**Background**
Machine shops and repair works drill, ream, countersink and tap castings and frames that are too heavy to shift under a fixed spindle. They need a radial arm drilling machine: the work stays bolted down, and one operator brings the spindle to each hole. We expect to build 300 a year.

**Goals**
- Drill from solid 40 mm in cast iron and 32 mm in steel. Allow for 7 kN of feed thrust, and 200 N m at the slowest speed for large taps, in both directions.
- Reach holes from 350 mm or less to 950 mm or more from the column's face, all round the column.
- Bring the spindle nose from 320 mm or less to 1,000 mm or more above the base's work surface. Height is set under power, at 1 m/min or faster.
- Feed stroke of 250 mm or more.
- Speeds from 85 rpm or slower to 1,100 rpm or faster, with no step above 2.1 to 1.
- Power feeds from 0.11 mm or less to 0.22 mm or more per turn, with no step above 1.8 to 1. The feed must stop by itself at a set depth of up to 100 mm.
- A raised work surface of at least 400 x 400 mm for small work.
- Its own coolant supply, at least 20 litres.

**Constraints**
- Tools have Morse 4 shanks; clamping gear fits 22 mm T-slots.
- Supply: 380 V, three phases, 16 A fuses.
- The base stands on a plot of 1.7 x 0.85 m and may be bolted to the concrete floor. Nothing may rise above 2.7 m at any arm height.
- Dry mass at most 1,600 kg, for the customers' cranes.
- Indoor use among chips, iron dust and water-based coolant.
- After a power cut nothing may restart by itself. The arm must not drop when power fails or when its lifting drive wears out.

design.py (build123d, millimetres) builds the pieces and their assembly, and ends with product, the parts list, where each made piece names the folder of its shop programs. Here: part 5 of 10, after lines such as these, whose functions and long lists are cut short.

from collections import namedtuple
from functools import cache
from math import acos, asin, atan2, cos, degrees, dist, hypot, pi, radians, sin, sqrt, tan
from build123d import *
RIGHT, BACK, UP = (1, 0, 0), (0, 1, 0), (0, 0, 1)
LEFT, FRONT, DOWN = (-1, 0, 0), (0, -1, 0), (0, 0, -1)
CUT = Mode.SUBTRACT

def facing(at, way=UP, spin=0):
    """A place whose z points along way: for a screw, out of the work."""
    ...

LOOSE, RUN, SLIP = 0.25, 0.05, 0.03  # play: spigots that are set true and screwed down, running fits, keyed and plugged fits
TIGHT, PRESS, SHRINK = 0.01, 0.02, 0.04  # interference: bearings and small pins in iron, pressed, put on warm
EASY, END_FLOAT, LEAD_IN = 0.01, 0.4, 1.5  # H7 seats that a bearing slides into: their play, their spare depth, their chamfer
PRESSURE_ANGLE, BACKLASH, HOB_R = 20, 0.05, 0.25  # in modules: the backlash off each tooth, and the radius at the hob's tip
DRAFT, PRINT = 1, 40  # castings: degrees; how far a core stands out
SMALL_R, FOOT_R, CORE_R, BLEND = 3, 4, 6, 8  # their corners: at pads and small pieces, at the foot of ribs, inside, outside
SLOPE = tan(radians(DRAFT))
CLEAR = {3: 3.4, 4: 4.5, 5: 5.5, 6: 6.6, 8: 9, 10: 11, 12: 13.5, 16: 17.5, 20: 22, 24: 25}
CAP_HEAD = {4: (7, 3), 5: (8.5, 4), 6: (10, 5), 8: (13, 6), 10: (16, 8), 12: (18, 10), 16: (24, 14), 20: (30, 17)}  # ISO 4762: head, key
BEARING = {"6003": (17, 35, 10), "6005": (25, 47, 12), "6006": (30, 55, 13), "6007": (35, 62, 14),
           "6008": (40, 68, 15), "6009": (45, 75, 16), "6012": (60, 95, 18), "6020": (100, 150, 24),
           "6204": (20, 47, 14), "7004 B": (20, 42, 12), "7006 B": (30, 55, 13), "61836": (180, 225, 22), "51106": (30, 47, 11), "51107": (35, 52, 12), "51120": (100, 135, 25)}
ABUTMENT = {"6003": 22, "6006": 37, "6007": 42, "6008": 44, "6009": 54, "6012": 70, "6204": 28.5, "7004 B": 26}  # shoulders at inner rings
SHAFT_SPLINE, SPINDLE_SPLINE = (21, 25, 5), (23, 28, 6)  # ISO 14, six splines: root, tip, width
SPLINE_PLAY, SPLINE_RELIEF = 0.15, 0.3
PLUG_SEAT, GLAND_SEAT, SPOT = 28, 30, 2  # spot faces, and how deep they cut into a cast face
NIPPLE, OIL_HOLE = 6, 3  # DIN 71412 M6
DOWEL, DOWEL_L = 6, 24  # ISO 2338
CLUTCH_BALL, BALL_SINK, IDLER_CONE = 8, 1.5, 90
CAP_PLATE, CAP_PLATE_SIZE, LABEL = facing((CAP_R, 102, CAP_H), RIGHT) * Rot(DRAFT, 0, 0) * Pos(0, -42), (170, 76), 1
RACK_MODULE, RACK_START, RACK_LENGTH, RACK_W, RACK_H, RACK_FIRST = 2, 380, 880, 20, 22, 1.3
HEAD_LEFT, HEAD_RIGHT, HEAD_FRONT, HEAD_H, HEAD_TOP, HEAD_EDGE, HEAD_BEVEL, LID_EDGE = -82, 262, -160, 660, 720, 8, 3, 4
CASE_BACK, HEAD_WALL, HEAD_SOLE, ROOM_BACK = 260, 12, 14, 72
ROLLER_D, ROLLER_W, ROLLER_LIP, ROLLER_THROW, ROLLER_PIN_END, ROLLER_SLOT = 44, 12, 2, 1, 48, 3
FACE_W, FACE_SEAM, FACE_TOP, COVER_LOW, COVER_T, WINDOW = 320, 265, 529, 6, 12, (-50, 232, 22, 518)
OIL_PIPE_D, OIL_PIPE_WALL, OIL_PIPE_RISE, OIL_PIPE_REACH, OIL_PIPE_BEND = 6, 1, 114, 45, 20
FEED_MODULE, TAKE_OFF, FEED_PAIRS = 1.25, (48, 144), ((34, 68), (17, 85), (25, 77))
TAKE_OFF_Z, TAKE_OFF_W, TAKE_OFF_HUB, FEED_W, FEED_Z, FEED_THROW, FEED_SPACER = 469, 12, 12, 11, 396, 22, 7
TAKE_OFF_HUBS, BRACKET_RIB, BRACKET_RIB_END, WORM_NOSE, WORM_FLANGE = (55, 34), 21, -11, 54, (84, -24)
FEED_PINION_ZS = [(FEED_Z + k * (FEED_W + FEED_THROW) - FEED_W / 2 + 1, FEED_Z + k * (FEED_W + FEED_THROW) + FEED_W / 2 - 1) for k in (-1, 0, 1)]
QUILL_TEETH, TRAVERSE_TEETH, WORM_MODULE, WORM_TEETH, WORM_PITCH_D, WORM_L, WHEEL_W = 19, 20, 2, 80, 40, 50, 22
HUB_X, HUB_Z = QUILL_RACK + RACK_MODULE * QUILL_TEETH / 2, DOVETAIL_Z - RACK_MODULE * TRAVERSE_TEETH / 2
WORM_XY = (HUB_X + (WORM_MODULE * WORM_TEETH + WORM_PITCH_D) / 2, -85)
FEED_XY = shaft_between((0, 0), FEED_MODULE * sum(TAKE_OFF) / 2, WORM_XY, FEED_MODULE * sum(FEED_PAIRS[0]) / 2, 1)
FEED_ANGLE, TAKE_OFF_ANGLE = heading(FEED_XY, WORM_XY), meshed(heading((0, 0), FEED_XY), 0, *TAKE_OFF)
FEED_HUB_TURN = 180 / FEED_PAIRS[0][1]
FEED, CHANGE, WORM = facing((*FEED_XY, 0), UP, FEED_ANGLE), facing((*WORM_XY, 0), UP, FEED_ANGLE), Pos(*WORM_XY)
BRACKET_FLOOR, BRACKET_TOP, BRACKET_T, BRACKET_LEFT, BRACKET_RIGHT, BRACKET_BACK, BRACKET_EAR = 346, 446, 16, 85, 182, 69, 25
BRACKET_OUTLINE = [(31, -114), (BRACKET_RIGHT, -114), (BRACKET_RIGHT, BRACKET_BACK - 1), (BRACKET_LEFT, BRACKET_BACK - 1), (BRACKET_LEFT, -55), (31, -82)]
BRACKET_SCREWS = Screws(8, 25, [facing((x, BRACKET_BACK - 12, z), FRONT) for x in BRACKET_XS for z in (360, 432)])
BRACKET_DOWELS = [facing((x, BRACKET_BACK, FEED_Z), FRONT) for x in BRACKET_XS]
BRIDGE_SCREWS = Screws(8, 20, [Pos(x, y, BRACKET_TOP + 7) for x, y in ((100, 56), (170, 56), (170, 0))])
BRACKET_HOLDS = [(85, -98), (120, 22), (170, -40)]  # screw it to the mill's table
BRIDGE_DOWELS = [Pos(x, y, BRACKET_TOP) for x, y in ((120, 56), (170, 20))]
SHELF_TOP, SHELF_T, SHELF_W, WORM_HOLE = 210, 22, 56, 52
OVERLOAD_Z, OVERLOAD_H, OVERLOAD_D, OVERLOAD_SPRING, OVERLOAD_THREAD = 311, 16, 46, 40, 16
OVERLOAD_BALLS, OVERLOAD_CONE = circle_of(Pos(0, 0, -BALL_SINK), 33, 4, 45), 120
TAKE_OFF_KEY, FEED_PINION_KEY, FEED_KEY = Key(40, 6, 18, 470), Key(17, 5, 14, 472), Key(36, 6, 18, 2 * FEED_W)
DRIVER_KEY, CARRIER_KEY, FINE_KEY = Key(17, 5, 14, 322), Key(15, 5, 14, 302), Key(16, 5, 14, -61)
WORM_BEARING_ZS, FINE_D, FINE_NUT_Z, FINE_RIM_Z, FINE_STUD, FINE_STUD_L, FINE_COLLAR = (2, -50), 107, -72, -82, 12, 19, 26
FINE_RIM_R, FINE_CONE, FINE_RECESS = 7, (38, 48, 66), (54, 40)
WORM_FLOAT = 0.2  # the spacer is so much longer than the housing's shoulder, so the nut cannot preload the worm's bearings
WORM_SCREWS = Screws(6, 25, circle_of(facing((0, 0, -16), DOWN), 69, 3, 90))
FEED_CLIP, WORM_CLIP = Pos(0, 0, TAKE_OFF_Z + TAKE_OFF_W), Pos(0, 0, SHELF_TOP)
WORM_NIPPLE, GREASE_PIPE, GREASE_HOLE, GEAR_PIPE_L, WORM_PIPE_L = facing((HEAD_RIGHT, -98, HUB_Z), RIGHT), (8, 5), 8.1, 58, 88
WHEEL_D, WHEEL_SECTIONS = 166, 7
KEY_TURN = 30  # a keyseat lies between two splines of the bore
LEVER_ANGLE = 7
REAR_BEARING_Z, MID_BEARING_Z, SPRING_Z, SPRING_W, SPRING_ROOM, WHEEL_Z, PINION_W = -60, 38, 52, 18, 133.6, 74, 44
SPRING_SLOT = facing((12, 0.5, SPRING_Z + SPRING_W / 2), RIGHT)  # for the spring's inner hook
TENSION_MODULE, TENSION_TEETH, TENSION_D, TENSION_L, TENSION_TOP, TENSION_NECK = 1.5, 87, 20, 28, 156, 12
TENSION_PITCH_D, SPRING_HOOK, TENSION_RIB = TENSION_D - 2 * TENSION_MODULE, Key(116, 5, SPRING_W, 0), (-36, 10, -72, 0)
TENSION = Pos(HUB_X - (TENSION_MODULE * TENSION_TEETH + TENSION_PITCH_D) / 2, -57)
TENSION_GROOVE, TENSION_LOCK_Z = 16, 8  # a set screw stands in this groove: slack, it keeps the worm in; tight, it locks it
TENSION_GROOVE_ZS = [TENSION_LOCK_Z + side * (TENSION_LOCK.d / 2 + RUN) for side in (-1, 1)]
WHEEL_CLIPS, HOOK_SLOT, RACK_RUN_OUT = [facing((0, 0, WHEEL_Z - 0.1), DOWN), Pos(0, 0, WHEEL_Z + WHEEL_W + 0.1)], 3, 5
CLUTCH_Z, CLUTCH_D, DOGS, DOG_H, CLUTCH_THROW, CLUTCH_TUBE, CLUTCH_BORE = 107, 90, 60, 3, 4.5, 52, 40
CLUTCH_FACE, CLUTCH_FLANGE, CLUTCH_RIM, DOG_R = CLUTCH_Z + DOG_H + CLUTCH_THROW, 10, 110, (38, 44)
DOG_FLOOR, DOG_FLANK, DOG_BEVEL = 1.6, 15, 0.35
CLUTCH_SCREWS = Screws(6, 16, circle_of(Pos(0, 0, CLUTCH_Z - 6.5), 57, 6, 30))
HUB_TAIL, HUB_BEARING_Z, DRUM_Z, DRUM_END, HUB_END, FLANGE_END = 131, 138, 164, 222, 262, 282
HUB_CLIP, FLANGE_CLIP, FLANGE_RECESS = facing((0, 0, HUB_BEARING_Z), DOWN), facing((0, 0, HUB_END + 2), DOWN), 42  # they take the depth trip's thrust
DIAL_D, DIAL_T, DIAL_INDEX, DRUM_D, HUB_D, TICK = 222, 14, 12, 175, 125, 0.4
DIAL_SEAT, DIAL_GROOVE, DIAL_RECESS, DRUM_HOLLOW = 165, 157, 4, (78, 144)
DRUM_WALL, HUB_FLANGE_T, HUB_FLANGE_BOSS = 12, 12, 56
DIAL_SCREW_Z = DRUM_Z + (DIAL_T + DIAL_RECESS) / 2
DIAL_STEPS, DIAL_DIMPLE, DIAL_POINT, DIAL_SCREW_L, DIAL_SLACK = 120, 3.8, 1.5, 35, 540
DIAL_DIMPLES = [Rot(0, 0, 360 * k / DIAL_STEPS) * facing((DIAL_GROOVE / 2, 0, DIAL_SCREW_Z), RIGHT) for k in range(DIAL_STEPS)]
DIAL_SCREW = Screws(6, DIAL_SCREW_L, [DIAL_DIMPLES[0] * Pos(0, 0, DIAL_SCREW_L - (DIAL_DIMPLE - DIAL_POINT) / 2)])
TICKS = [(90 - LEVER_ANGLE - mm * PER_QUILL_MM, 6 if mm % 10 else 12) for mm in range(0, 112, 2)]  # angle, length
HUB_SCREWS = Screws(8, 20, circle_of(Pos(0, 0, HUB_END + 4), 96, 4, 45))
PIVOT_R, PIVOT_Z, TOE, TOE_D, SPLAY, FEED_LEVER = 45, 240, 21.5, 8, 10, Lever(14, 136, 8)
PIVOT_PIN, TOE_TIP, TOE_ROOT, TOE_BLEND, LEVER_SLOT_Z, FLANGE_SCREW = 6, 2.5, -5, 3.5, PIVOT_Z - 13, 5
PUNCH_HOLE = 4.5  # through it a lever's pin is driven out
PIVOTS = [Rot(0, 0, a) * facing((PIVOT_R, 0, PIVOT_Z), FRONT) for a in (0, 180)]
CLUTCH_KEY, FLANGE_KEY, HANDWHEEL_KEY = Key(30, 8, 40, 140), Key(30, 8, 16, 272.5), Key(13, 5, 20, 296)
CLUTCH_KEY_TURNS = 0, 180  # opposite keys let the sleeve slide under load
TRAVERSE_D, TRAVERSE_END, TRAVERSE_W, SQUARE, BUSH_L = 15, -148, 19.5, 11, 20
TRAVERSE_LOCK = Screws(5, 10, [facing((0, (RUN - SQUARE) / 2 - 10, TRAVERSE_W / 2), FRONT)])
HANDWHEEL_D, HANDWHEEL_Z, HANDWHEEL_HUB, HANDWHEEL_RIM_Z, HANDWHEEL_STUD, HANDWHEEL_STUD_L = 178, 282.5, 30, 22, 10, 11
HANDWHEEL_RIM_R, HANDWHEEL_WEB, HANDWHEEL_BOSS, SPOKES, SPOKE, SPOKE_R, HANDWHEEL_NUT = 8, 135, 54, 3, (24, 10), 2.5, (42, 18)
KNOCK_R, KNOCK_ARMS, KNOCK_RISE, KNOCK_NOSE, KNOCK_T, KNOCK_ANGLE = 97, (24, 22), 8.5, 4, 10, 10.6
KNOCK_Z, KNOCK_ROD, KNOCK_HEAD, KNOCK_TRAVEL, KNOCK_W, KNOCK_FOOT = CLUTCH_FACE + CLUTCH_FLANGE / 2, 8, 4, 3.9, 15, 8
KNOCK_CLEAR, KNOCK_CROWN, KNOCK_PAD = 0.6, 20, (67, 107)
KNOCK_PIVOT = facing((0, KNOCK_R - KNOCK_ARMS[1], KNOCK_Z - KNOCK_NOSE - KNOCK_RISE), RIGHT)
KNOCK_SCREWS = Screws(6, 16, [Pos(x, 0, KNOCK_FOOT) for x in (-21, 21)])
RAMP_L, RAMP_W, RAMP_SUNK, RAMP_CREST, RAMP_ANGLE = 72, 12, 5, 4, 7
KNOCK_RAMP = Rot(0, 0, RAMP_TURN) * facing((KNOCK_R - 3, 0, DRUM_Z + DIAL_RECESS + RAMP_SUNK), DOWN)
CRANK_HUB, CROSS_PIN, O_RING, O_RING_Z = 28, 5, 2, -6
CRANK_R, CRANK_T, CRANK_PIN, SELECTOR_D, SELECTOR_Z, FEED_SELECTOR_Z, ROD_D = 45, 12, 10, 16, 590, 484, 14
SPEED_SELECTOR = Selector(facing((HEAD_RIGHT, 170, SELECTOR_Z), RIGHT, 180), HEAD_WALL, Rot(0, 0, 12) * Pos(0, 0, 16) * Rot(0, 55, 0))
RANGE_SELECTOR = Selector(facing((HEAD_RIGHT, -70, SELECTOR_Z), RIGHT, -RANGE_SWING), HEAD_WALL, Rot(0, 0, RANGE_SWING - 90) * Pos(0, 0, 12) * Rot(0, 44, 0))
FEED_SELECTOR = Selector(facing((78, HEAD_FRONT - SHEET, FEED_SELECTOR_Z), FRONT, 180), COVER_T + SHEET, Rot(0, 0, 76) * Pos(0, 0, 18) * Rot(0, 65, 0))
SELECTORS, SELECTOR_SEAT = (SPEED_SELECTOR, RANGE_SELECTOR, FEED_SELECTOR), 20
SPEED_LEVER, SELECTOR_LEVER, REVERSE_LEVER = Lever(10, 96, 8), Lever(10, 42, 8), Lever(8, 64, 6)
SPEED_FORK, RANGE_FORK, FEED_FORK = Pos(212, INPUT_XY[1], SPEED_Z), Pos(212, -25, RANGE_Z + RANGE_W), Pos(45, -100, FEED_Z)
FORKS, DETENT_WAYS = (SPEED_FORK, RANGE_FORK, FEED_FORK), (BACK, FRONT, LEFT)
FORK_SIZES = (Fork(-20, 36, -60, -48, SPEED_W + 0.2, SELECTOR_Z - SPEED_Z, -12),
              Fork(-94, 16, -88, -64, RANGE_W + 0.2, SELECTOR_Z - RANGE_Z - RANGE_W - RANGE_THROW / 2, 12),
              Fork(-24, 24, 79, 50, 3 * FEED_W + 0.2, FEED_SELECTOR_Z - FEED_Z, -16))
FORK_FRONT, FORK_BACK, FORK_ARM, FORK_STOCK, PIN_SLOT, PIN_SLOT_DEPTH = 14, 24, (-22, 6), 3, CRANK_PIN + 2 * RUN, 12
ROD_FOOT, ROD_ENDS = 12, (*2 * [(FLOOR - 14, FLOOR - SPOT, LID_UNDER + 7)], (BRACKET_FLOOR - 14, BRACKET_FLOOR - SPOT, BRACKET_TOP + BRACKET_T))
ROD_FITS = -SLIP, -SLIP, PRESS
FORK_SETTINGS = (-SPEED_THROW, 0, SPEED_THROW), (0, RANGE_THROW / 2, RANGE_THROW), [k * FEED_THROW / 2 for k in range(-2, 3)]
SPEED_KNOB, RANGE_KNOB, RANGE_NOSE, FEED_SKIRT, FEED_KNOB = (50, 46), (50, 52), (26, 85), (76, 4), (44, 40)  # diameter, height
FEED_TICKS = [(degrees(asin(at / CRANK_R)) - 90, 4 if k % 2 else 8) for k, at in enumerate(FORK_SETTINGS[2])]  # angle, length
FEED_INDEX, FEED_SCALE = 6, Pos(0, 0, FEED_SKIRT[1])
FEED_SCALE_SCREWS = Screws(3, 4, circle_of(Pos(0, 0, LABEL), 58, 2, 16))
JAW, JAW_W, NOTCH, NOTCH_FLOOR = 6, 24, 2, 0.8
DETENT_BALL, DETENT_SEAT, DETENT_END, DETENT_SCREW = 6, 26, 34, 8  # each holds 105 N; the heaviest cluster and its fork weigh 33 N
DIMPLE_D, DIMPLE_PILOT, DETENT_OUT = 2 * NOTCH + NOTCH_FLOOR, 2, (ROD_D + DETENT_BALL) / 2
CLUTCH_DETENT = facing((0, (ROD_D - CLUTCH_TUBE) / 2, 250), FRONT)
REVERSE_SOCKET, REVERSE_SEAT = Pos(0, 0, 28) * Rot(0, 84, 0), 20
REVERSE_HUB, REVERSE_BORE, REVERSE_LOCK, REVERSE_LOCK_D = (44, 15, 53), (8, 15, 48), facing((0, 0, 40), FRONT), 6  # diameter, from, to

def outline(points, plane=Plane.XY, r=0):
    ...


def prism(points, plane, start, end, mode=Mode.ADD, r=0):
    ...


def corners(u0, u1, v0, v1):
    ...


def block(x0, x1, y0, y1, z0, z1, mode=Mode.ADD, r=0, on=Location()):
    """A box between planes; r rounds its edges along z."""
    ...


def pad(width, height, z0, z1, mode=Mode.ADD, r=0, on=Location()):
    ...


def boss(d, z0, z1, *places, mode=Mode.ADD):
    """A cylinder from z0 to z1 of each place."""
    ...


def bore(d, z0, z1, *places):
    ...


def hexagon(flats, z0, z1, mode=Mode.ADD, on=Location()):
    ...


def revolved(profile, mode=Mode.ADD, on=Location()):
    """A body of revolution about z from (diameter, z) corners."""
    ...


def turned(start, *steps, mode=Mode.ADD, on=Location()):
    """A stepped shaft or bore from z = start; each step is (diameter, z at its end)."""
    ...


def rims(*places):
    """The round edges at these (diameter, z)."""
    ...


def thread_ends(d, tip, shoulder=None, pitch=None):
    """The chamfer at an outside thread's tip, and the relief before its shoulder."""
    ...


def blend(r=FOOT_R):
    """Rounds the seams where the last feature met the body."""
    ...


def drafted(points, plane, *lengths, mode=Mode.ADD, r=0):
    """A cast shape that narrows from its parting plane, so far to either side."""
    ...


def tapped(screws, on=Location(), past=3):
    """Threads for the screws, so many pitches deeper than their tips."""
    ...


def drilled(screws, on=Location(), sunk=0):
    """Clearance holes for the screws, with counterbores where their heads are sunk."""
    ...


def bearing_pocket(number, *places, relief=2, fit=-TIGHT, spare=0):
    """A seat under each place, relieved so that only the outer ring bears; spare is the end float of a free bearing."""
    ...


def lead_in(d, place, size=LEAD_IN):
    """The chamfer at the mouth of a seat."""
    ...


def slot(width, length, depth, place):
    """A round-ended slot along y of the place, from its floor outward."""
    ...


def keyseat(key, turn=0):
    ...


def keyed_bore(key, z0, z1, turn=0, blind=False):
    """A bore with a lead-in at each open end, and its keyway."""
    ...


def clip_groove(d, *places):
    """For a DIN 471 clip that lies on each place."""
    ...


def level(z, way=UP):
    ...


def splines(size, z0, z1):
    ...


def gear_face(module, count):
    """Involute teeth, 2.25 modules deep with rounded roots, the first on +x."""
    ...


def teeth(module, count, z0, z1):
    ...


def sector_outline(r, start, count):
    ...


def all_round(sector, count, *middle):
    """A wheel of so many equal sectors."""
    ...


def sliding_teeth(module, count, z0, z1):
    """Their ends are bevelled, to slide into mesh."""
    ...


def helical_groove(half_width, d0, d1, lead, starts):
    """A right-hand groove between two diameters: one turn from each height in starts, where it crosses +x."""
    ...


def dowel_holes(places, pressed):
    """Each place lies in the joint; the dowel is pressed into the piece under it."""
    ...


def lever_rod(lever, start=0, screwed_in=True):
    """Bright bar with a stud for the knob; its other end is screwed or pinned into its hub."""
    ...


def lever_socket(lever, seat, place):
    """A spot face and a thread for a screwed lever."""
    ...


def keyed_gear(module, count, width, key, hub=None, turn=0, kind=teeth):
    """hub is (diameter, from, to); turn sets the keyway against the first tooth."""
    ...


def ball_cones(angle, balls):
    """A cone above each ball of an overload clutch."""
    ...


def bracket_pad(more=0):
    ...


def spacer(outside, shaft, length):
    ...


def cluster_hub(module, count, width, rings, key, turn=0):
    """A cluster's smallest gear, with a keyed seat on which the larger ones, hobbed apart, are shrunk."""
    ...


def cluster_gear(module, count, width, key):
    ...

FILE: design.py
def make_oil_pipe():
    with BuildPart() as part:
        with BuildLine(Plane.XZ) as path:
            FilletPolyline((0, 0), (0, OIL_PIPE_RISE), (-OIL_PIPE_REACH, OIL_PIPE_RISE), radius=OIL_PIPE_BEND)
        with BuildSketch():
            Circle(OIL_PIPE_D / 2)
            Circle(OIL_PIPE_D / 2 - OIL_PIPE_WALL, mode=CUT)
        sweep(path=path.line)
    return part.part


# ================================================================ selectors
def fork_skin(k):
    """As cast, with stock on its two ends: the body, the jaws along x, and on the feed fork an arm up to the crank."""
    fork, far = FORK_SIZES[k], 2 * DETENT_END
    parting, side, jaw = Plane.XZ.offset(-fork.parting), 1 if fork.parting > 0 else -1, fork.gap / 2 + JAW
    low, high, top = fork.low - FORK_STOCK, fork.high + FORK_STOCK, fork.pin_z + 11
    with BuildPart() as part:
        if fork.tip > 0:
            drafted([(-DETENT_END, low), (FORK_FRONT, low), (2 * FORK_FRONT, -jaw), (fork.tip, -jaw), (fork.tip, jaw), (2 * FORK_FRONT, jaw), (FORK_FRONT, high),
                     *corners(*FORK_ARM, high, top)[1:], (FORK_ARM[0], high), (-DETENT_END, high)],
                    parting, fork.parting - FORK_FRONT, fork.parting + DETENT_END, r=SMALL_R)
            prism([(FORK_FRONT - far * SLOPE, -far), *corners(FORK_FRONT, fork.tip + far, -far, fork.parting)[1:]], Plane.XY, low, high, CUT, SMALL_R)
            prism([(fork.parting, high), (far, high - (far - fork.parting) * SLOPE), (far, top + far), (fork.parting, top + far)], Plane.YZ, -far, far, CUT, SMALL_R)
        else:
            drafted(corners(-FORK_FRONT, FORK_BACK, low, high), parting, fork.parting + side * DETENT_END)
            drafted(corners(fork.tip, 0, -jaw, jaw), parting, fork.parting + side * JAW_W / 2)
            blend(SMALL_R)
    return part.part


def detent_bore(place, end=DETENT_END):
    turned(0, (DETENT_BALL + 0.2, DETENT_SEAT - 4), (DETENT_SCREW, end), mode=CUT, on=place)


def dimples(d, *places):
    """Countersinks of 90 degrees, each on a short pilot hole."""
    with BuildPart() as one_dimple:
        revolved([(0, -0.75 * d), (DIMPLE_PILOT, -0.75 * d), (DIMPLE_PILOT, (DIMPLE_PILOT - d) / 2), (d, 0), (0, 0)])
    add([place * one_dimple.part for place in places], mode=CUT)


def notch(d, z):
    """A V of 90 degrees for a detent's ball, as (diameter, z)."""
    floor, mouth = NOTCH_FLOOR / 2, NOTCH_FLOOR / 2 + NOTCH + 0.5
    return [(d + 1, z - mouth), (d - 2 * NOTCH, z - floor), (d - 2 * NOTCH, z + floor), (d + 1, z + mouth)]


def shift_fork(k):
    """Its jaws straddle the rim of a cluster; the crank's pin runs in its slot."""
    fork, far = FORK_SIZES[k], DETENT_END + 1
    pin = fork.pin_z - PIN_SLOT / 2, fork.pin_z + PIN_SLOT / 2
    with BuildPart() as part:
        add(fork_skin(k))
        block(-far, far, -far, far, fork.low - FORK_STOCK, fork.low, CUT)
        block(-far, far, fork.parting + 1 if fork.tip > 0 else -far, far, fork.high, fork.high + FORK_STOCK + SMALL_R, CUT)
        block(fork.tip, fork.throat, -far, far, -fork.gap / 2, fork.gap / 2, CUT)
        block(*((-far, far, -far, PIN_SLOT_DEPTH - DETENT_END) if fork.tip > 0 else (FORK_BACK - PIN_SLOT_DEPTH, far, -far, far)), *pin, CUT)
        bore(ROD_D, fork.low, fork.high)
        detent_bore(facing((0, 0, 0), DETENT_WAYS[k]))
    return part.part


def make_speed_fork():
    return shift_fork(0)


def make_range_fork():
    return shift_fork(1)


def make_feed_fork():
    return shift_fork(2)


def rod_clips(k):
    """They stop the fork at each end."""
    return [level(FORK_SIZES[k].low + FORK_SETTINGS[k][0], DOWN), level(FORK_SIZES[k].high + FORK_SETTINGS[k][-1])]


def fork_rod(k):
    """Each notch is one setting. The gear case's rods are shut in between floor and lid; the feed rod is pressed in."""
    foot, seat, top = (z - FORKS[k].position.Z for z in ROD_ENDS[k])
    with BuildPart() as part:
        turned(foot, (ROD_FOOT + ROD_FITS[k], seat), (ROD_D - RUN, top))
        chamfer(rims((ROD_FOOT + ROD_FITS[k], foot), (ROD_D - RUN, top)), 1)
        clip_groove(ROD_D, *rod_clips(k))
        for at in FORK_SETTINGS[k]:
            revolved(notch(ROD_D, at), CUT)
    return part.part


def make_speed_rod():
    return fork_rod(0)


def make_range_rod():
    return fork_rod(1)


def make_feed_rod():
    return fork_rod(2)


def crank_place(selector):
    return Pos(0, 0, -selector.wall - 0.2 - CRANK_T)


def cross_pin(selector):
    return crank_place(selector) * facing((0, CRANK_HUB / 2, CRANK_T / 2), FRONT)


def selector_hub(selector, *steps):
    with BuildPart() as part:
        turned(crank_place(selector).position.Z, (SELECTOR_D - RUN, 0.1), *steps)
        chamfer(part.edges().filter_by(GeomType.CIRCLE).sort_by(Axis.Z)[-1], 2)
        chamfer(rims((SELECTOR_D - RUN, crank_place(selector).position.Z)), 1)
        lever_socket(SPEED_LEVER, SELECTOR_SEAT, selector.socket)
        bore(CROSS_PIN, 0, CRANK_HUB, cross_pin(selector))
        if selector is not FEED_SELECTOR:
            revolved(corners(SELECTOR_D - 1.7 * O_RING, SELECTOR_D, O_RING_Z - 0.7 * O_RING, O_RING_Z + 0.7 * O_RING), CUT)
    return part.part


def make_speed_selector():
    return selector_hub(SPEED_SELECTOR, SPEED_KNOB)


def make_range_selector():
    return selector_hub(RANGE_SELECTOR, RANGE_KNOB, RANGE_NOSE)


def make_feed_selector():
    with BuildPart() as part:
        add(selector_hub(FEED_SELECTOR, FEED_SKIRT, FEED_KNOB))
        tapped(FEED_SCALE_SCREWS, FEED_SCALE)
    return part.part


def make_feed_scale():
    """It has a long tick for each feed, and a short one for each neutral between them."""
    with BuildPart() as part:
        boss(FEED_SKIRT[0], 0, LABEL)
        bore(FEED_KNOB[0] + 2 * LOOSE, 0, LABEL)
        drilled(FEED_SCALE_SCREWS)
        for angle, length in FEED_TICKS:
            slot(0.4, length, 0.3, Rot(0, 0, angle - 90) * Pos(0, (FEED_SKIRT[0] - length) / 2 - 1, LABEL - 0.3))
    return part.part


def make_crank():
    with BuildPart() as part:
        with BuildSketch() as plan:
            Circle(CRANK_HUB / 2)
            SlotCenterPoint((CRANK_R / 2, 0), (CRANK_R, 0), 2 * CRANK_PIN)
            fillet(plan.vertices().filter_by_position(Axis.X, 1, CRANK_HUB / 2), 8)
        extrude(amount=CRANK_T)
        bore(SELECTOR_D, 0, CRANK_T)
        bore(CRANK_PIN - PRESS, 0, CRANK_T, Pos(CRANK_R, 0))
        bore(CROSS_PIN - PRESS, -CRANK_HUB, CRANK_HUB, facing((0, 0, CRANK_T / 2), FRONT))
    return part.part


def make_speed_lever():
    return lever_rod(SPEED_LEVER, SELECTOR_SEAT)


def make_selector_lever():
    return lever_rod(SELECTOR_LEVER, SELECTOR_SEAT)


def make_reverse_hub():
    with BuildPart() as part:
        boss(*REVERSE_HUB)
        chamfer(part.edges().filter_by(GeomType.CIRCLE), 1.5)
        bore(*REVERSE_BORE)
        lever_socket(REVERSE_LEVER, REVERSE_SEAT, REVERSE_SOCKET)
        bore(REVERSE_LOCK_D, 0, REVERSE_HUB[0] / 2, REVERSE_LOCK)
    return part.part


def make_reverse_lever():
    return lever_rod(REVERSE_LEVER, REVERSE_SEAT)


# ================================================================ feed gears
def make_take_off_pinion():
    return keyed_gear(FEED_MODULE, TAKE_OFF[0], TAKE_OFF_W, TAKE_OFF_KEY, (TAKE_OFF_HUBS[0], -TAKE_OFF_HUB, TAKE_OFF_W), KEY_TURN)


def make_take_off_wheel():
    return keyed_gear(FEED_MODULE, TAKE_OFF[1], TAKE_OFF_W, FEED_PINION_KEY, (TAKE_OFF_HUBS[1], -TAKE_OFF_HUB / 2, TAKE_OFF_W), FEED_ANGLE - TAKE_OFF_ANGLE)


def make_feed_pinion_shaft():
    (journal, _, width), collar = BEARING["6003"], ABUTMENT["6003"]
    low, top = BRACKET_FLOOR - width, TAKE_OFF_Z + TAKE_OFF_W + 3
    with BuildPart() as part:
        turned(low, (journal + TIGHT, BRACKET_FLOOR), (collar, FEED_PINION_ZS[0][1]), (journal, FEED_PINION_ZS[-1][0]), (collar, BRACKET_TOP), (journal + TIGHT, top))
        chamfer(rims((journal + TIGHT, low), (journal + TIGHT, top)), 0.5)
        clip_groove(journal, FEED_CLIP)
        for (count, _), ends in zip(FEED_PAIRS, FEED_PINION_ZS):
            sliding_teeth(FEED_MODULE, count, *ends)
        keyseat(FEED_PINION_KEY)
    return part.part


def feed_shaft_steps():
    (journal, _, width), collar = BEARING["6003"], SHAFT_SPLINE[0] - 1
    return [(journal + TIGHT, BRACKET_FLOOR), (collar, BRACKET_FLOOR + 2), (SHAFT_SPLINE[1] - SPLINE_PLAY, BRACKET_TOP - 2), (collar, BRACKET_TOP),
            (journal + TIGHT, BRACKET_TOP + width)]


def make_feed_shaft():
    steps = feed_shaft_steps()
    with BuildPart() as part:
        turned(OVERLOAD_Z + 1, *steps)
        chamfer(rims((steps[0][0], OVERLOAD_Z + 1), steps[-1]), 0.5)
        splines(SHAFT_SPLINE, steps[1][1], steps[2][1])
        keyseat(DRIVER_KEY)
    return part.part


def make_feed_spacer():
    return spacer(ABUTMENT["6003"], BEARING["6003"][0], FEED_SPACER)


def make_feed_cluster_hub():
    return cluster_hub(FEED_MODULE, FEED_PAIRS[0][1], FEED_W, 2, FEED_KEY, -FEED_HUB_TURN)


def make_fine_feed_gear():
    return cluster_gear(FEED_MODULE, FEED_PAIRS[1][1], FEED_W, FEED_KEY)


def make_middle_feed_gear():
    return cluster_gear(FEED_MODULE, FEED_PAIRS[2][1], FEED_W, FEED_KEY)


def feed_bracket_skin(stock=0):
    """As cast: a sole, and a wall with two ears and a rib."""
    sole, back, ear, wall = BRACKET_FLOOR - BRACKET_T, BRACKET_BACK + 5, BRACKET_BACK - 16, BRACKET_BACK - 23
    left, right, rib = BRACKET_LEFT - BRACKET_EAR, BRACKET_RIGHT + BRACKET_EAR, BRACKET_RIGHT - BRACKET_RIB
    plan = [*BRACKET_OUTLINE[:2], (BRACKET_RIGHT, ear), *corners(left, right, ear, back)[1:], (left, ear), (BRACKET_LEFT, ear), *BRACKET_OUTLINE[4:]]
    room = [(0, HEAD_FRONT), (right, HEAD_FRONT), (right, BRACKET_RIB_END), (rib, BRACKET_RIB_END), (rib, wall), (0, wall)]
    with BuildPart() as pocket:
        extrude(-outline(room, Plane.XY.offset(BRACKET_TOP + BLEND), BLEND).face(), BRACKET_TOP + BLEND - BRACKET_FLOOR, taper=DRAFT)
        fillet(pocket.edges().group_by(Axis.Z)[0], FOOT_R)
    with BuildPart() as part:
        extrude(outline(plan, Plane.XY.offset(sole), FOOT_R), BRACKET_TOP + stock - sole, taper=DRAFT)
        add(pocket.part, mode=CUT)
    return part.part

def make_feed_bracket():
    with BuildPart() as part:
        add(feed_bracket_skin())
        prism(bracket_pad(), Plane.XZ, -BRACKET_BACK - 10, -BRACKET_BACK, CUT)
        bearing_pocket("6003", *(shaft * Pos(0, 0, BRACKET_FLOOR) for shaft in (FEED, WORM)), relief=6)
        turned(0, (ROD_FOOT, BRACKET_FLOOR - SPOT), (ROD_D + 6, BRACKET_FLOOR), mode=CUT, on=FEED_FORK * Pos(0, 0, -FEED_Z))
        bore(CLEAR[6], 0, BRACKET_FLOOR, *(Pos(at) for at in BRACKET_HOLDS))
        drilled(BRACKET_SCREWS, sunk=5)
        dowel_holes(BRACKET_DOWELS, False)
        tapped(BRIDGE_SCREWS)
        dowel_holes(BRIDGE_DOWELS, True)
    return part.part


def feed_bridge_skin(stock=0):
    with BuildPart() as part:
        extrude(outline(BRACKET_OUTLINE, Plane.XY.offset(BRACKET_TOP - stock), BLEND), BRACKET_T + 2 * stock, taper=DRAFT)
    return part.part


def make_feed_bridge():
    with BuildPart() as part:
        add(feed_bridge_skin())
        for seat in (facing((*xy, BRACKET_TOP), DOWN) for xy in (FEED_XY, WORM_XY)):
            bearing_pocket("6003", seat, relief=6, fit=EASY, spare=END_FLOAT)
            lead_in(BEARING["6003"][1] + EASY, seat, 1)
        bore(ROD_D, 0, BRACKET_TOP + BRACKET_T - FEED_Z, FEED_FORK)
        drilled(BRIDGE_SCREWS, sunk=9)
        dowel_holes(BRIDGE_DOWELS, False)
    return part.part


def make_overload_driver():
    """Its four cones drive the balls, and ride over them when the feed thrust is too great."""
    with BuildPart() as part:
        boss(OVERLOAD_D, 1, OVERLOAD_H + 2)
        chamfer(part.edges().filter_by(GeomType.CIRCLE), 0.5)
        keyed_bore(DRIVER_KEY, 1, OVERLOAD_H + 2, FEED_ANGLE)
        ball_cones(OVERLOAD_CONE, OVERLOAD_BALLS)
    return part.part


def make_overload_carrier():
    with BuildPart() as part:
        boss(OVERLOAD_D, -OVERLOAD_H, 0)
        chamfer(part.edges().filter_by(GeomType.CIRCLE), 0.5)
        keyed_bore(CARRIER_KEY, -OVERLOAD_H, 0)
        bore(CLUTCH_BALL + 0.1, -CLUTCH_BALL / 2, CLUTCH_BALL / 2, *OVERLOAD_BALLS)
    return part.part


def worm_gap(d, module=WORM_MODULE, pitch_d=WORM_PITCH_D):
    """Half the width of a worm's groove at that diameter."""
    return (pi / 4 + BACKLASH) * module + (d - pitch_d) / 2 * tan(radians(PRESSURE_ANGLE))


def worm_steps():
    return [(FINE_STUD, FINE_NUT_Z + 1), (FINE_KEY.shaft - SLIP, WORM_BEARING_ZS[1] + 0.5), (BEARING["7004 B"][0] + TIGHT, HEAD_SOLE), (25, HUB_Z - WORM_L / 2),
            (WORM_PITCH_D + 2 * WORM_MODULE, HUB_Z + WORM_L / 2), (ABUTMENT["6003"], SHELF_TOP - BEARING["6003"][2]), (BEARING["6003"][0] + TIGHT, SHELF_TOP + 4),
            (OVERLOAD_THREAD, SHELF_TOP + 52), (CARRIER_KEY.shaft - RUN, OVERLOAD_Z)]


def worm_blank():
    low, steps = FINE_NUT_Z - FINE_STUD_L, worm_steps()
    with BuildPart() as part:
        turned(low, *steps, on=Rot(0, 0, 90))
        thread_ends(FINE_STUD, low, steps[0][1])
        chamfer(rims(steps[-1], steps[-2]), 0.4)
        revolved(corners(OVERLOAD_THREAD - 3, OVERLOAD_THREAD + 1, steps[-3][1], steps[-3][1] + 4), CUT)
        clip_groove(BEARING["6003"][0], WORM_CLIP)
    return part.part


def make_worm_shaft():
    lead, depth = pi * WORM_MODULE, 2.5 * WORM_MODULE
    with BuildPart() as part:
        add(worm_blank())
        helical_groove(worm_gap, WORM_PITCH_D - depth, WORM_PITCH_D + depth, lead, [HUB_Z + (k - 0.5) * lead for k in range(-5, 6)])
        keyseat(CARRIER_KEY)
        keyseat(FINE_KEY)
    return part.part


def make_worm_spacer():
    return spacer(ABUTMENT["7004 B"], BEARING["7004 B"][0], WORM_BEARING_ZS[0] - WORM_BEARING_ZS[1] - BEARING["7004 B"][2])


def make_worm_housing():
    (upper, lower), (_, outside, width) = WORM_BEARING_ZS, BEARING["7004 B"]
    with BuildPart() as part:
        turned(lower, (WORM_NOSE, WORM_FLANGE[1]), (WORM_FLANGE[0], 0), (WORM_HOLE - RUN, HEAD_SOLE))
        turned(lower, (outside - TIGHT, lower + width + WORM_FLOAT), (outside - 8, upper), (outside - TIGHT, HEAD_SOLE), mode=CUT)
        chamfer(rims((WORM_NOSE, lower), WORM_FLANGE, (WORM_HOLE - RUN, HEAD_SOLE), (outside - TIGHT, lower), (outside - TIGHT, HEAD_SOLE)), 1)
        revolved(corners(WORM_HOLE - 1, WORM_HOLE, 0, 2), CUT)
        drilled(WORM_SCREWS, sunk=8)
    return part.part


def fine_wheel_skin(stock=0):
    """As cast, parted through its rim."""
    top, rim, (neck, waist, foot) = WORM_BEARING_ZS[1] - 2, FINE_RIM_Z, FINE_CONE
    with BuildPart() as part:
        revolved([(0, top + stock), (neck - stock / 2, top + stock), (waist, top - 13), (foot, FINE_NUT_Z - 2), (FINE_D - 12, rim + 3), (FINE_D - 13, rim - 3), (0, rim - 3)])
        with Locations((0, 0, rim)):
            Torus(FINE_D / 2 - FINE_RIM_R, FINE_RIM_R)
    return part.part


def fine_wheel_recess():
    """For the nut."""
    sole, (mouth, floor) = FINE_RIM_Z - FINE_RIM_R, FINE_RECESS
    return [(0, sole), (mouth, sole), (floor, FINE_NUT_Z), (0, FINE_NUT_Z)]


def make_fine_feed_wheel():
    top = WORM_BEARING_ZS[1]
    with BuildPart() as part:
        add(fine_wheel_skin())
        boss(FINE_COLLAR, top - 2, top)
        revolved(fine_wheel_recess(), CUT)
        keyed_bore(FINE_KEY, FINE_NUT_Z, top)
    return part.part


def wheel_gap_section(z):
    """The gap that the worm's thread rolls out in the wheel, so far from its middle plane."""
    pitch, slope, rise = WORM_MODULE * WORM_TEETH / 2, tan(radians(PRESSURE_ANGLE)), WORM_MODULE / 2
    axis = pitch + WORM_PITCH_D / 2
    tip, root = sqrt((WORM_PITCH_D / 2 + 1.25 * WORM_MODULE)**2 - z**2), axis - WHEEL_D / 2 - 1

    def flank(reach, side):
        """The point of the wheel that touches the thread so far from the worm's axis; side 0 is the floor."""
        r, height = hypot(reach, z), WORM_PITCH_D / 2 - reach
        along = side * (pi * WORM_MODULE / 4 + (WORM_PITCH_D / 2 - r) * slope) + rise * atan2(z, reach)
        touch = -height / (side * slope * reach / r + rise * z / r**2) if side else 0
        return (Rot(0, 0, degrees((along - touch) / pitch)) * Pos(pitch + height, touch, z)).position

    with BuildLine(mode=Mode.PRIVATE) as section:
        low, high = (Spline(*(flank(tip + (root - tip) * k / 4, side) for k in range(5))) for side in (-1, 1))
        ThreePointArc(low @ 0, flank(tip, 0), high @ 0)
        Line(low @ 1, high @ 1)
    return section.wire()


def worm_wheel_blank():
    """Its throat follows the worm."""
    with BuildPart() as part:
        with BuildSketch(Plane.XZ):
            Polygon(*corners(CLUTCH_KEY.shaft / 2, WHEEL_D / 2, WHEEL_Z, WHEEL_Z + WHEEL_W), align=None)
            with Locations((WORM_XY[0] - HUB_X, WHEEL_Z + WHEEL_W / 2)):
                Circle(WORM_PITCH_D / 2 - WORM_MODULE, mode=CUT)
        revolve()
        chamfer(rims((CLUTCH_KEY.shaft, WHEEL_Z), (CLUTCH_KEY.shaft, WHEEL_Z + WHEEL_W)), 0.5)
    return part.part


def make_worm_wheel():
    """Its teeth wrap round the worm and touch it along lines."""
    gap = Solid.make_loft([wheel_gap_section((WHEEL_W + 1) * (k / (WHEEL_SECTIONS - 1) - 0.5)) for k in range(WHEEL_SECTIONS)])
    rim, ends = WHEEL_D - 10 * WORM_MODULE, (WHEEL_Z - 1, WHEEL_Z + WHEEL_W + 1)
    with BuildPart() as eighth:
        add(worm_wheel_blank())
        prism(sector_outline(WHEEL_D, 0, 8), Plane.XY, *ends, Mode.INTERSECT)
        bore(rim, *ends)
        add([Pos(0, 0, WHEEL_Z + WHEEL_W / 2) * Rot(0, 0, 360 * (k + 0.5) / WORM_TEETH) * gap for k in range(WORM_TEETH // 8)], mode=CUT)
    with BuildPart() as web:
        add(worm_wheel_blank())
        boss(rim, *ends, mode=Mode.INTERSECT)
        tapped(CLUTCH_SCREWS)
    with BuildPart() as part:
        all_round(eighth.part, 8, web.part)
    return part.part


def grease_pipe(length):
    outside, inside = GREASE_PIPE
    with BuildPart() as part:
        boss(outside, -length, 0)
        turned(-length, (inside, -9), (NIPPLE, 0), mode=CUT)
    return part.part


def make_gear_grease_pipe():
    return grease_pipe(GEAR_PIPE_L)


def make_worm_grease_pipe():
    return grease_pipe(WORM_PIPE_L)


def barrel_ends():
    return SPRING_Z - 1, WHEEL_Z - 0.5


def make_spring_barrel():
    """It turns on the tips of its teeth, which slant by the worm's lead; its keyway takes the spring's hook."""
    low, high = barrel_ends()
    twist = degrees(TENSION_MODULE / TENSION_PITCH_D / (TENSION_MODULE * TENSION_TEETH / 2))  # for each mm, right-handed
    with BuildPart() as part:
        face = Pos(0, 0, low) * Rot(0, 0, twist * (low + TENSION.position.Y)) * gear_face(TENSION_MODULE, TENSION_TEETH)
        add(Solid.extrude_linear_with_rotation(face, (0, 0, low), (0, 0, high - low), twist * (high - low)))
        keyed_bore(SPRING_HOOK, low, high, LEVER_ANGLE)
    return part.part


def tension_gap(d):
    return worm_gap(d, TENSION_MODULE, TENSION_PITCH_D)


def tension_worm_blank():
    d, low, high = TENSION_D - 2 * RUN, HUB_Z - TENSION_L / 2, HUB_Z + TENSION_L / 2
    with BuildPart() as part:
        turned(0, (d, low - TENSION_L / 2), (TENSION_NECK, low), (d, high), (TENSION_NECK, TENSION_TOP), on=Rot(0, 0, 90))
        chamfer(rims((d, 0), (TENSION_NECK, TENSION_TOP)), 0.5)
        revolved(corners(TENSION_GROOVE, TENSION_D, *TENSION_GROOVE_ZS), CUT)
    return part.part


def make_tension_worm():
    """It locks itself; a screwdriver turns it."""
    lead, depth = pi * TENSION_MODULE, 2.5 * TENSION_MODULE
    with BuildPart() as part:
        add(tension_worm_blank())
        helical_groove(tension_gap, TENSION_PITCH_D - depth, TENSION_PITCH_D + depth, lead, [HUB_Z + (k - 0.5) * lead for k in range(-4, 5)])
        pad(ROLLER_SLOT, TENSION_D, 0, ROLLER_SLOT, CUT)
    return part.part


def dog_gap():
    """Half the gap between two teeth of the feed clutch, as (half width, height); a bevel leads the other half's tooth in."""
    knee = DOG_FLOOR / 2 + (DOG_H - DOG_BEVEL) * tan(radians(DOG_FLANK))
    return [(DOG_FLOOR / 2, 0), (knee, DOG_H - DOG_BEVEL), (knee + DOG_BEVEL, DOG_H)]


def dogs(face):
    """A crown of fine teeth on a face, with a gap on its +x."""
    section = [*dog_gap(), *((-half, z) for half, z in dog_gap()[::-1])]
    with BuildPart(mode=Mode.PRIVATE) as gap:
        prism(section, Plane.YZ, DOG_R[0] - 1, DOG_R[1] + 1)
    revolved(corners(2 * DOG_R[0], 2 * DOG_R[1], 0, DOG_H), on=face)
    add([face * Rot(0, 0, 360 * k / DOGS) * gap.part for k in range(DOGS)], mode=CUT)


def make_clutch_ring():
    with BuildPart() as part:
        boss(CLUTCH_D, WHEEL_Z + WHEEL_W, CLUTCH_Z)
        dogs(facing((0, 0, CLUTCH_Z), UP, LEVER_ANGLE + 180 / DOGS))
        bore(CLUTCH_BORE, WHEEL_Z, CLUTCH_Z)
        drilled(CLUTCH_SCREWS, sunk=7)
    return part.part


def toe_groove():
    middle = PIVOT_Z - TOE * sin(radians(SPLAY))
    return CLUTCH_TUBE - 11, middle - TOE_D / 2 - RUN, middle + TOE_D / 2 + RUN


def clutch_notches():
    """Open and closed."""
    return [notch(CLUTCH_TUBE, CLUTCH_DETENT.position.Z + shift) for shift in (0, CLUTCH_THROW)]


def make_clutch_sleeve():
    groove, *ends = toe_groove()
    with BuildPart() as part:
        turned(CLUTCH_FACE, (CLUTCH_D, KNOCK_Z), (CLUTCH_RIM, CLUTCH_FACE + CLUTCH_FLANGE), (CLUTCH_TUBE - 2 * RUN, HUB_END))
        chamfer(rims((CLUTCH_TUBE - 2 * RUN, HUB_END)), 1)
        fillet(rims((CLUTCH_TUBE - 2 * RUN, CLUTCH_FACE + CLUTCH_FLANGE)), 3)
        for profile in (corners(groove, CLUTCH_TUBE, *ends), *clutch_notches()):
            revolved(profile, CUT)
        dogs(level(CLUTCH_FACE, DOWN))
        for turn in CLUTCH_KEY_TURNS:
            keyed_bore(CLUTCH_KEY, CLUTCH_FACE, HUB_END, turn)
    return part.part


def pinion_steps():
    return [(BEARING["6005"][0] + TIGHT, REAR_BEARING_Z + BEARING["6005"][2]), (31, 0), (32.5, MID_BEARING_Z), (BEARING["6006"][0] + TIGHT, SPRING_Z - 2),
            (CLUTCH_KEY.shaft - RUN, FLANGE_END)]


def make_quill_pinion():
    """Hollow: the traverse shaft runs through it."""
    steps = pinion_steps()
    with BuildPart() as part:
        turned(REAR_BEARING_Z, *steps)
        chamfer(rims((steps[0][0], REAR_BEARING_Z), steps[-1]), 1)
        clip_groove(CLUTCH_KEY.shaft, *WHEEL_CLIPS, FLANGE_CLIP)
        teeth(RACK_MODULE, QUILL_TEETH, -PINION_W / 2, PINION_W / 2)
        turned(REAR_BEARING_Z, (TRAVERSE_D + 1, FLANGE_END - BUSH_L - 1), (TRAVERSE_D + 2, FLANGE_END), mode=CUT)
        slot(HOOK_SLOT, SPRING_W + HOOK_SLOT, 4, SPRING_SLOT)
        for turn in CLUTCH_KEY_TURNS:
            keyseat(CLUTCH_KEY, turn)
        keyseat(FLANGE_KEY)
    return part.part


def hub_blank():
    journal, _, width = BEARING["6012"]
    with BuildPart() as part:
        turned(HUB_TAIL, (journal + TIGHT, HUB_BEARING_Z + width), (ABUTMENT["6012"], DRUM_Z), (DIAL_SEAT - LOOSE, DRUM_Z + DIAL_T + 0.1), (DRUM_D, DRUM_END), (HUB_D, HUB_END))
        fillet(rims((DRUM_D, DRUM_END)), DRUM_WALL)
        bore(CLUTCH_TUBE, HUB_TAIL, HUB_END)
        chamfer(rims((journal + TIGHT, HUB_TAIL), (DIAL_SEAT - LOOSE, DRUM_Z), (CLUTCH_TUBE, HUB_TAIL)), 1)
        clip_groove(journal, HUB_CLIP)
        revolved(corners(DIAL_GROOVE, DIAL_SEAT, -DIAL_SCREW.d / 2 - RUN, DIAL_SCREW.d / 2 + RUN), CUT, Pos(0, 0, DIAL_SCREW_Z))
    return part.part


def hub_hollow(start=DRUM_Z):
    """The drum is cast hollow from behind"""
    (inner, outer), floor = DRUM_HOLLOW, DRUM_END - DRUM_WALL
    return [(inner, start), (outer, start), (outer - 3, floor - 5), (outer - 13, floor), (inner + 13, floor), (inner + 3, floor - 5)]


def make_feed_hub():
    with BuildPart() as part:
        add(hub_blank())
        revolved(hub_hollow(), CUT)
        pad(HUB_D, FEED_LEVER.d + 0.2, LEVER_SLOT_Z, HUB_END, CUT)
        bore(PIVOT_PIN - TIGHT, -HUB_D / 2, 21, *PIVOTS)
        bore(PUNCH_HOLE, 0, HUB_D / 2, *PIVOTS)
        dimples(DIAL_DIMPLE, *DIAL_DIMPLES)
        detent_bore(CLUTCH_DETENT, HUB_D / 2)
        tapped(HUB_SCREWS)
    return part.part


def make_hub_flange():
    rim = HUB_D, HUB_END + HUB_FLANGE_T
    with BuildPart() as part:
        turned(HUB_END, rim, (HUB_FLANGE_BOSS, FLANGE_END))
        chamfer(rims(rim), 3)
        bore(FLANGE_RECESS, HUB_END, FLANGE_CLIP.position.Z)
        keyed_bore(FLANGE_KEY, FLANGE_CLIP.position.Z, FLANGE_END)
        drilled(HUB_SCREWS, sunk=8)
        bore(FLANGE_SCREW, 0, 30, facing((0, 0, FLANGE_END - 4), BACK))
    return part.part


def tick(d, length):
    """A V-groove that runs in from a dial's rim."""
    with BuildPart() as part:
        prism([(0, -TICK), (2 * TICK, TICK), (-2 * TICK, TICK)], Plane.YZ, d / 2 - length, d / 2 + 1)
        revolve(outline([(0, -TICK), (2 * TICK, TICK), (0, TICK)], Plane.YZ.offset(d / 2 - length)), Axis((d / 2 - length, 0, 0), UP), 180)
    return part.part


def dial_blank():
    top, shelf = DRUM_Z + DIAL_T, DRUM_Z + DIAL_RECESS
    with BuildPart() as part:
        revolved([(DIAL_D, DRUM_Z), (DIAL_D, top), (DIAL_SEAT + 1, top), (DIAL_SEAT, top - 0.5), (DIAL_SEAT, shelf), (DIAL_D - 10, shelf), (DIAL_D - 10, DRUM_Z)])
    return part.part


def make_depth_dial():
    """One tick for each 2 mm of the quill, a long one for each 10; the feed stops when the last reaches the index."""
    with BuildPart() as part:
        add(dial_blank())
        add([Pos(0, 0, DRUM_Z + DIAL_T) * Rot(0, 0, angle) * tick(DIAL_D, length) for angle, length in TICKS], mode=CUT)
        bore(DIAL_SCREW.d, -DIAL_SCREW.length - 2, 10, *DIAL_SCREW.places)
        slot(RAMP_W, RAMP_L, RAMP_SUNK, KNOCK_RAMP)
    return part.part


def ramp_side():
    """It rises from both ends, as (y, z)."""
    top, reach = RAMP_SUNK + DIAL_RECESS, RAMP_L / 2 + 1
    half = [(RAMP_CREST / 2, top), (reach, top - (reach - RAMP_CREST / 2) * tan(radians(RAMP_ANGLE)))]
    return [*((-y, z) for y, z in half[::-1]), *half]


def make_knock_off_ramp():
    with BuildPart() as part:
        with BuildSketch():
            SlotOverall(RAMP_L - LOOSE, RAMP_W + SHRINK, rotation=90)
        extrude(amount=RAMP_SUNK + DIAL_RECESS)
        prism([*ramp_side(), (RAMP_L, 0), (-RAMP_L, 0)], Plane.YZ, -RAMP_W, RAMP_W, Mode.INTERSECT)
    return part.part


def make_knock_off_plunger():
    length, r = DRUM_Z - KNOCK_CLEAR - KNOCK_Z, (KNOCK_ROD - RUN) / 2
    with BuildPart() as part:
        with BuildSketch(Plane.XZ):
            with BuildLine():
                crown = CenterArc((0, length - KNOCK_CROWN), KNOCK_CROWN, 90, -degrees(asin(r / KNOCK_CROWN)))
                Polyline(crown @ 1, (r, KNOCK_HEAD), (6, KNOCK_HEAD), (6, 0), (0, 0), crown @ 0)
            make_face()
        revolve()
    return part.part


def make_knock_off_lever():
    """Its inner nose lies behind the clutch sleeve's rim, its outer nose under the plunger."""
    inner, outer = KNOCK_ARMS
    with BuildPart() as part:
        with BuildSketch(Plane.XY.offset(-KNOCK_T / 2)) as plan:
            Polygon((-inner - KNOCK_NOSE, KNOCK_RISE), (-inner - KNOCK_NOSE, 2), (-5, -8), (6, -8), (outer + KNOCK_NOSE, 2), (outer + KNOCK_NOSE, KNOCK_RISE), align=None)
            fillet(plan.vertices().sort_by(Axis.Y)[:4], 5)
            with Locations((-inner, KNOCK_RISE), (outer, KNOCK_RISE)):
                Circle(KNOCK_NOSE)
            fillet([v for v in plan.vertices() if abs(v.Y - KNOCK_RISE) < 0.01 and -inner < v.X < outer], 2)
        extrude(amount=KNOCK_T)
        bore(DOWEL + SLIP, -KNOCK_T, KNOCK_T)
    return part.part


def make_knock_off_bracket():
    pivot, slot_half = -HEAD_FRONT - COVER_T - KNOCK_PIVOT.position.Z, KNOCK_T / 2 + 0.25
    half = [(28, 0), (28, KNOCK_FOOT), (DOWEL_L / 2, KNOCK_FOOT), (DOWEL_L / 2, pivot + 8), (slot_half, pivot + 8), (slot_half, pivot - 14)]
    with BuildPart() as part:
        with BuildSketch(Plane.XZ) as side:
            Polygon(*half, *((-x, z) for x, z in half[::-1]), align=None)
            fillet([v for v in side.vertices() if (abs(v.X), v.Y) in (half[2], half[5])], 3.5)
        extrude(amount=KNOCK_W / 2, both=True)
        bore(DOWEL - PRESS, -DOWEL_L, DOWEL_L, facing((0, 0, pivot), RIGHT))
        drilled(KNOCK_SCREWS)
    return part.part


def feed_lever_blank():
    d, length, stud = FEED_LEVER
    with BuildPart() as part:
        turned(-TOE - TOE_TIP, (d, length), (stud, length + 1.5 * stud))
        thread_ends(stud, length + 1.5 * stud, length)
    return part.part


def toe_side():
    """The lever's inner end, seen along its pin."""
    half = FEED_LEVER.d / 2 + 1
    with BuildSketch(Plane.XZ) as side:
        Polygon((0, -TOE), (half, TOE_ROOT), (half, 0), (-half, 0), (-half, TOE_ROOT), align=None)
        with Locations((0, -TOE)):
            Circle(TOE_D / 2)
        fillet(side.vertices().filter_by_position(Axis.Y, 1 - TOE, TOE_D - TOE), TOE_BLEND)
    return side.sketch


def make_feed_lever():
    """It rocks on a pin at z = 0; its hardened toe is a roll, which bears along a line in the clutch sleeve's groove."""
    d = FEED_LEVER.d
    with BuildPart() as part:
        add(feed_lever_blank())
        extrude(outline(corners(-d, d, -2 * TOE, 0), Plane.XZ) - toe_side(), d, both=True, mode=CUT)
        bore(PIVOT_PIN + 0.1, -d, d, facing((0, 0, 0), FRONT))
    return part.part


# ================================================================ traverse
def make_traverse_shaft():
    shoulder, top = TRAVERSE_END + TRAVERSE_W, HANDWHEEL_Z + HANDWHEEL_HUB
    with BuildPart() as part:
        pad(SQUARE - RUN, SQUARE - RUN, TRAVERSE_END, shoulder)
        revolved([(0, TRAVERSE_END), (SQUARE + 1, TRAVERSE_END), (TRAVERSE_D - 1, TRAVERSE_END + 1), (TRAVERSE_D - 1, shoulder), (0, shoulder)], Mode.INTERSECT)
        turned(shoulder, (TRAVERSE_D - RUN, HANDWHEEL_Z), (HANDWHEEL_KEY.shaft - SLIP, top - 3), (HANDWHEEL_STUD, top + HANDWHEEL_STUD_L))
        thread_ends(HANDWHEEL_STUD, top + HANDWHEEL_STUD_L, top - 3)
        keyseat(HANDWHEEL_KEY)
    return part.part


def make_traverse_pinion():
    with BuildPart() as part:
        teeth(RACK_MODULE, TRAVERSE_TEETH, 0, TRAVERSE_W)
        pad(SQUARE, SQUARE, 0, TRAVERSE_W, CUT)
        bore(TRAVERSE_LOCK.d, -TRAVERSE_LOCK.length - 1, 10, *TRAVERSE_LOCK.places)
    return part.part


def handwheel_skin():
    """As cast, parted through rim and spokes."""
    middle, rim_r, outer = HANDWHEEL_RIM_Z, HANDWHEEL_RIM_R, HANDWHEEL_D - 2.5 * HANDWHEEL_RIM_R
    with BuildPart() as part:
        with BuildSketch(Plane.XZ.rotated((0, 0, 180 / SPOKES))):
            with BuildLine():
                barrel = ThreePointArc((HANDWHEEL_BOSS / 2 - 3, 0), (HANDWHEEL_BOSS / 2, middle), (HANDWHEEL_BOSS / 2 - 0.4, HANDWHEEL_HUB))
                Polyline(barrel @ 1, (0, HANDWHEEL_HUB), (0, 0), barrel @ 0)
            make_face()
        revolve()
        for angle in range(0, 360, 360 // SPOKES):
            with BuildSketch(Plane(Rot(0, 0, angle - 2) * Pos(0, 0, middle) * Rot(0, 90, 0))):
                SlotOverall(*SPOKE, rotation=90)
            extrude(amount=HANDWHEEL_D / 2 - rim_r)
            blend(SPOKE_R)
        with Locations((0, 0, middle)):
            Torus(HANDWHEEL_D / 2 - rim_r, rim_r)
        revolved([(HANDWHEEL_WEB, middle - 3), (outer, middle - 4.5), (outer, middle + 4.5), (HANDWHEEL_WEB, middle + 3), (HANDWHEEL_WEB - 1, middle)])
    return part.part


def make_handwheel():
    with BuildPart() as part:
        add(handwheel_skin())
        keyed_bore(HANDWHEEL_KEY, 0, HANDWHEEL_HUB)
    return part.part


def make_handwheel_nut():
    d, height = HANDWHEEL_NUT
    with BuildPart() as part:
        boss(d, 0, height)
        fillet(part.edges().filter_by(GeomType.CIRCLE).sort_by(Axis.Z)[-1], 5)
        bore(HANDWHEEL_STUD, 0, height - 4)
        bore(4, d / 2 - 6, d / 2, *(facing((0, 0, height / 3), way) for way in (LEFT, RIGHT)))  # for a pin spanner
    return part.part


# ================================================================ bought parts
@cache
def cap_screw(d, length):
    head, key = CAP_HEAD[d]
    with BuildPart() as part:
        turned(-length, (d, 0), (head, d))
        rims = part.edges().filter_by(GeomType.CIRCLE).sort_by(Axis.Z)
        chamfer([rims[0], rims[-1]], 0.5)
        hexagon(key, 0.45 * d, d, CUT)
    return part.part


@cache
def pan_screw(d, length):
    head, height = {3: (5.6, 2.4), 4: (8, 3.1), 5: (9.5, 3.7), 6: (12, 4.6)}[d]
    with BuildPart() as part:
        turned(-length, (d, 0), (head, height))
        fillet(part.edges().filter_by(GeomType.CIRCLE).sort_by(Axis.Z)[-1], 0.55 * height)
        pad(d, d / 5, 0.4 * height, height, CUT)
        pad(d / 5, d, 0.4 * height, height, CUT)
    return part.part
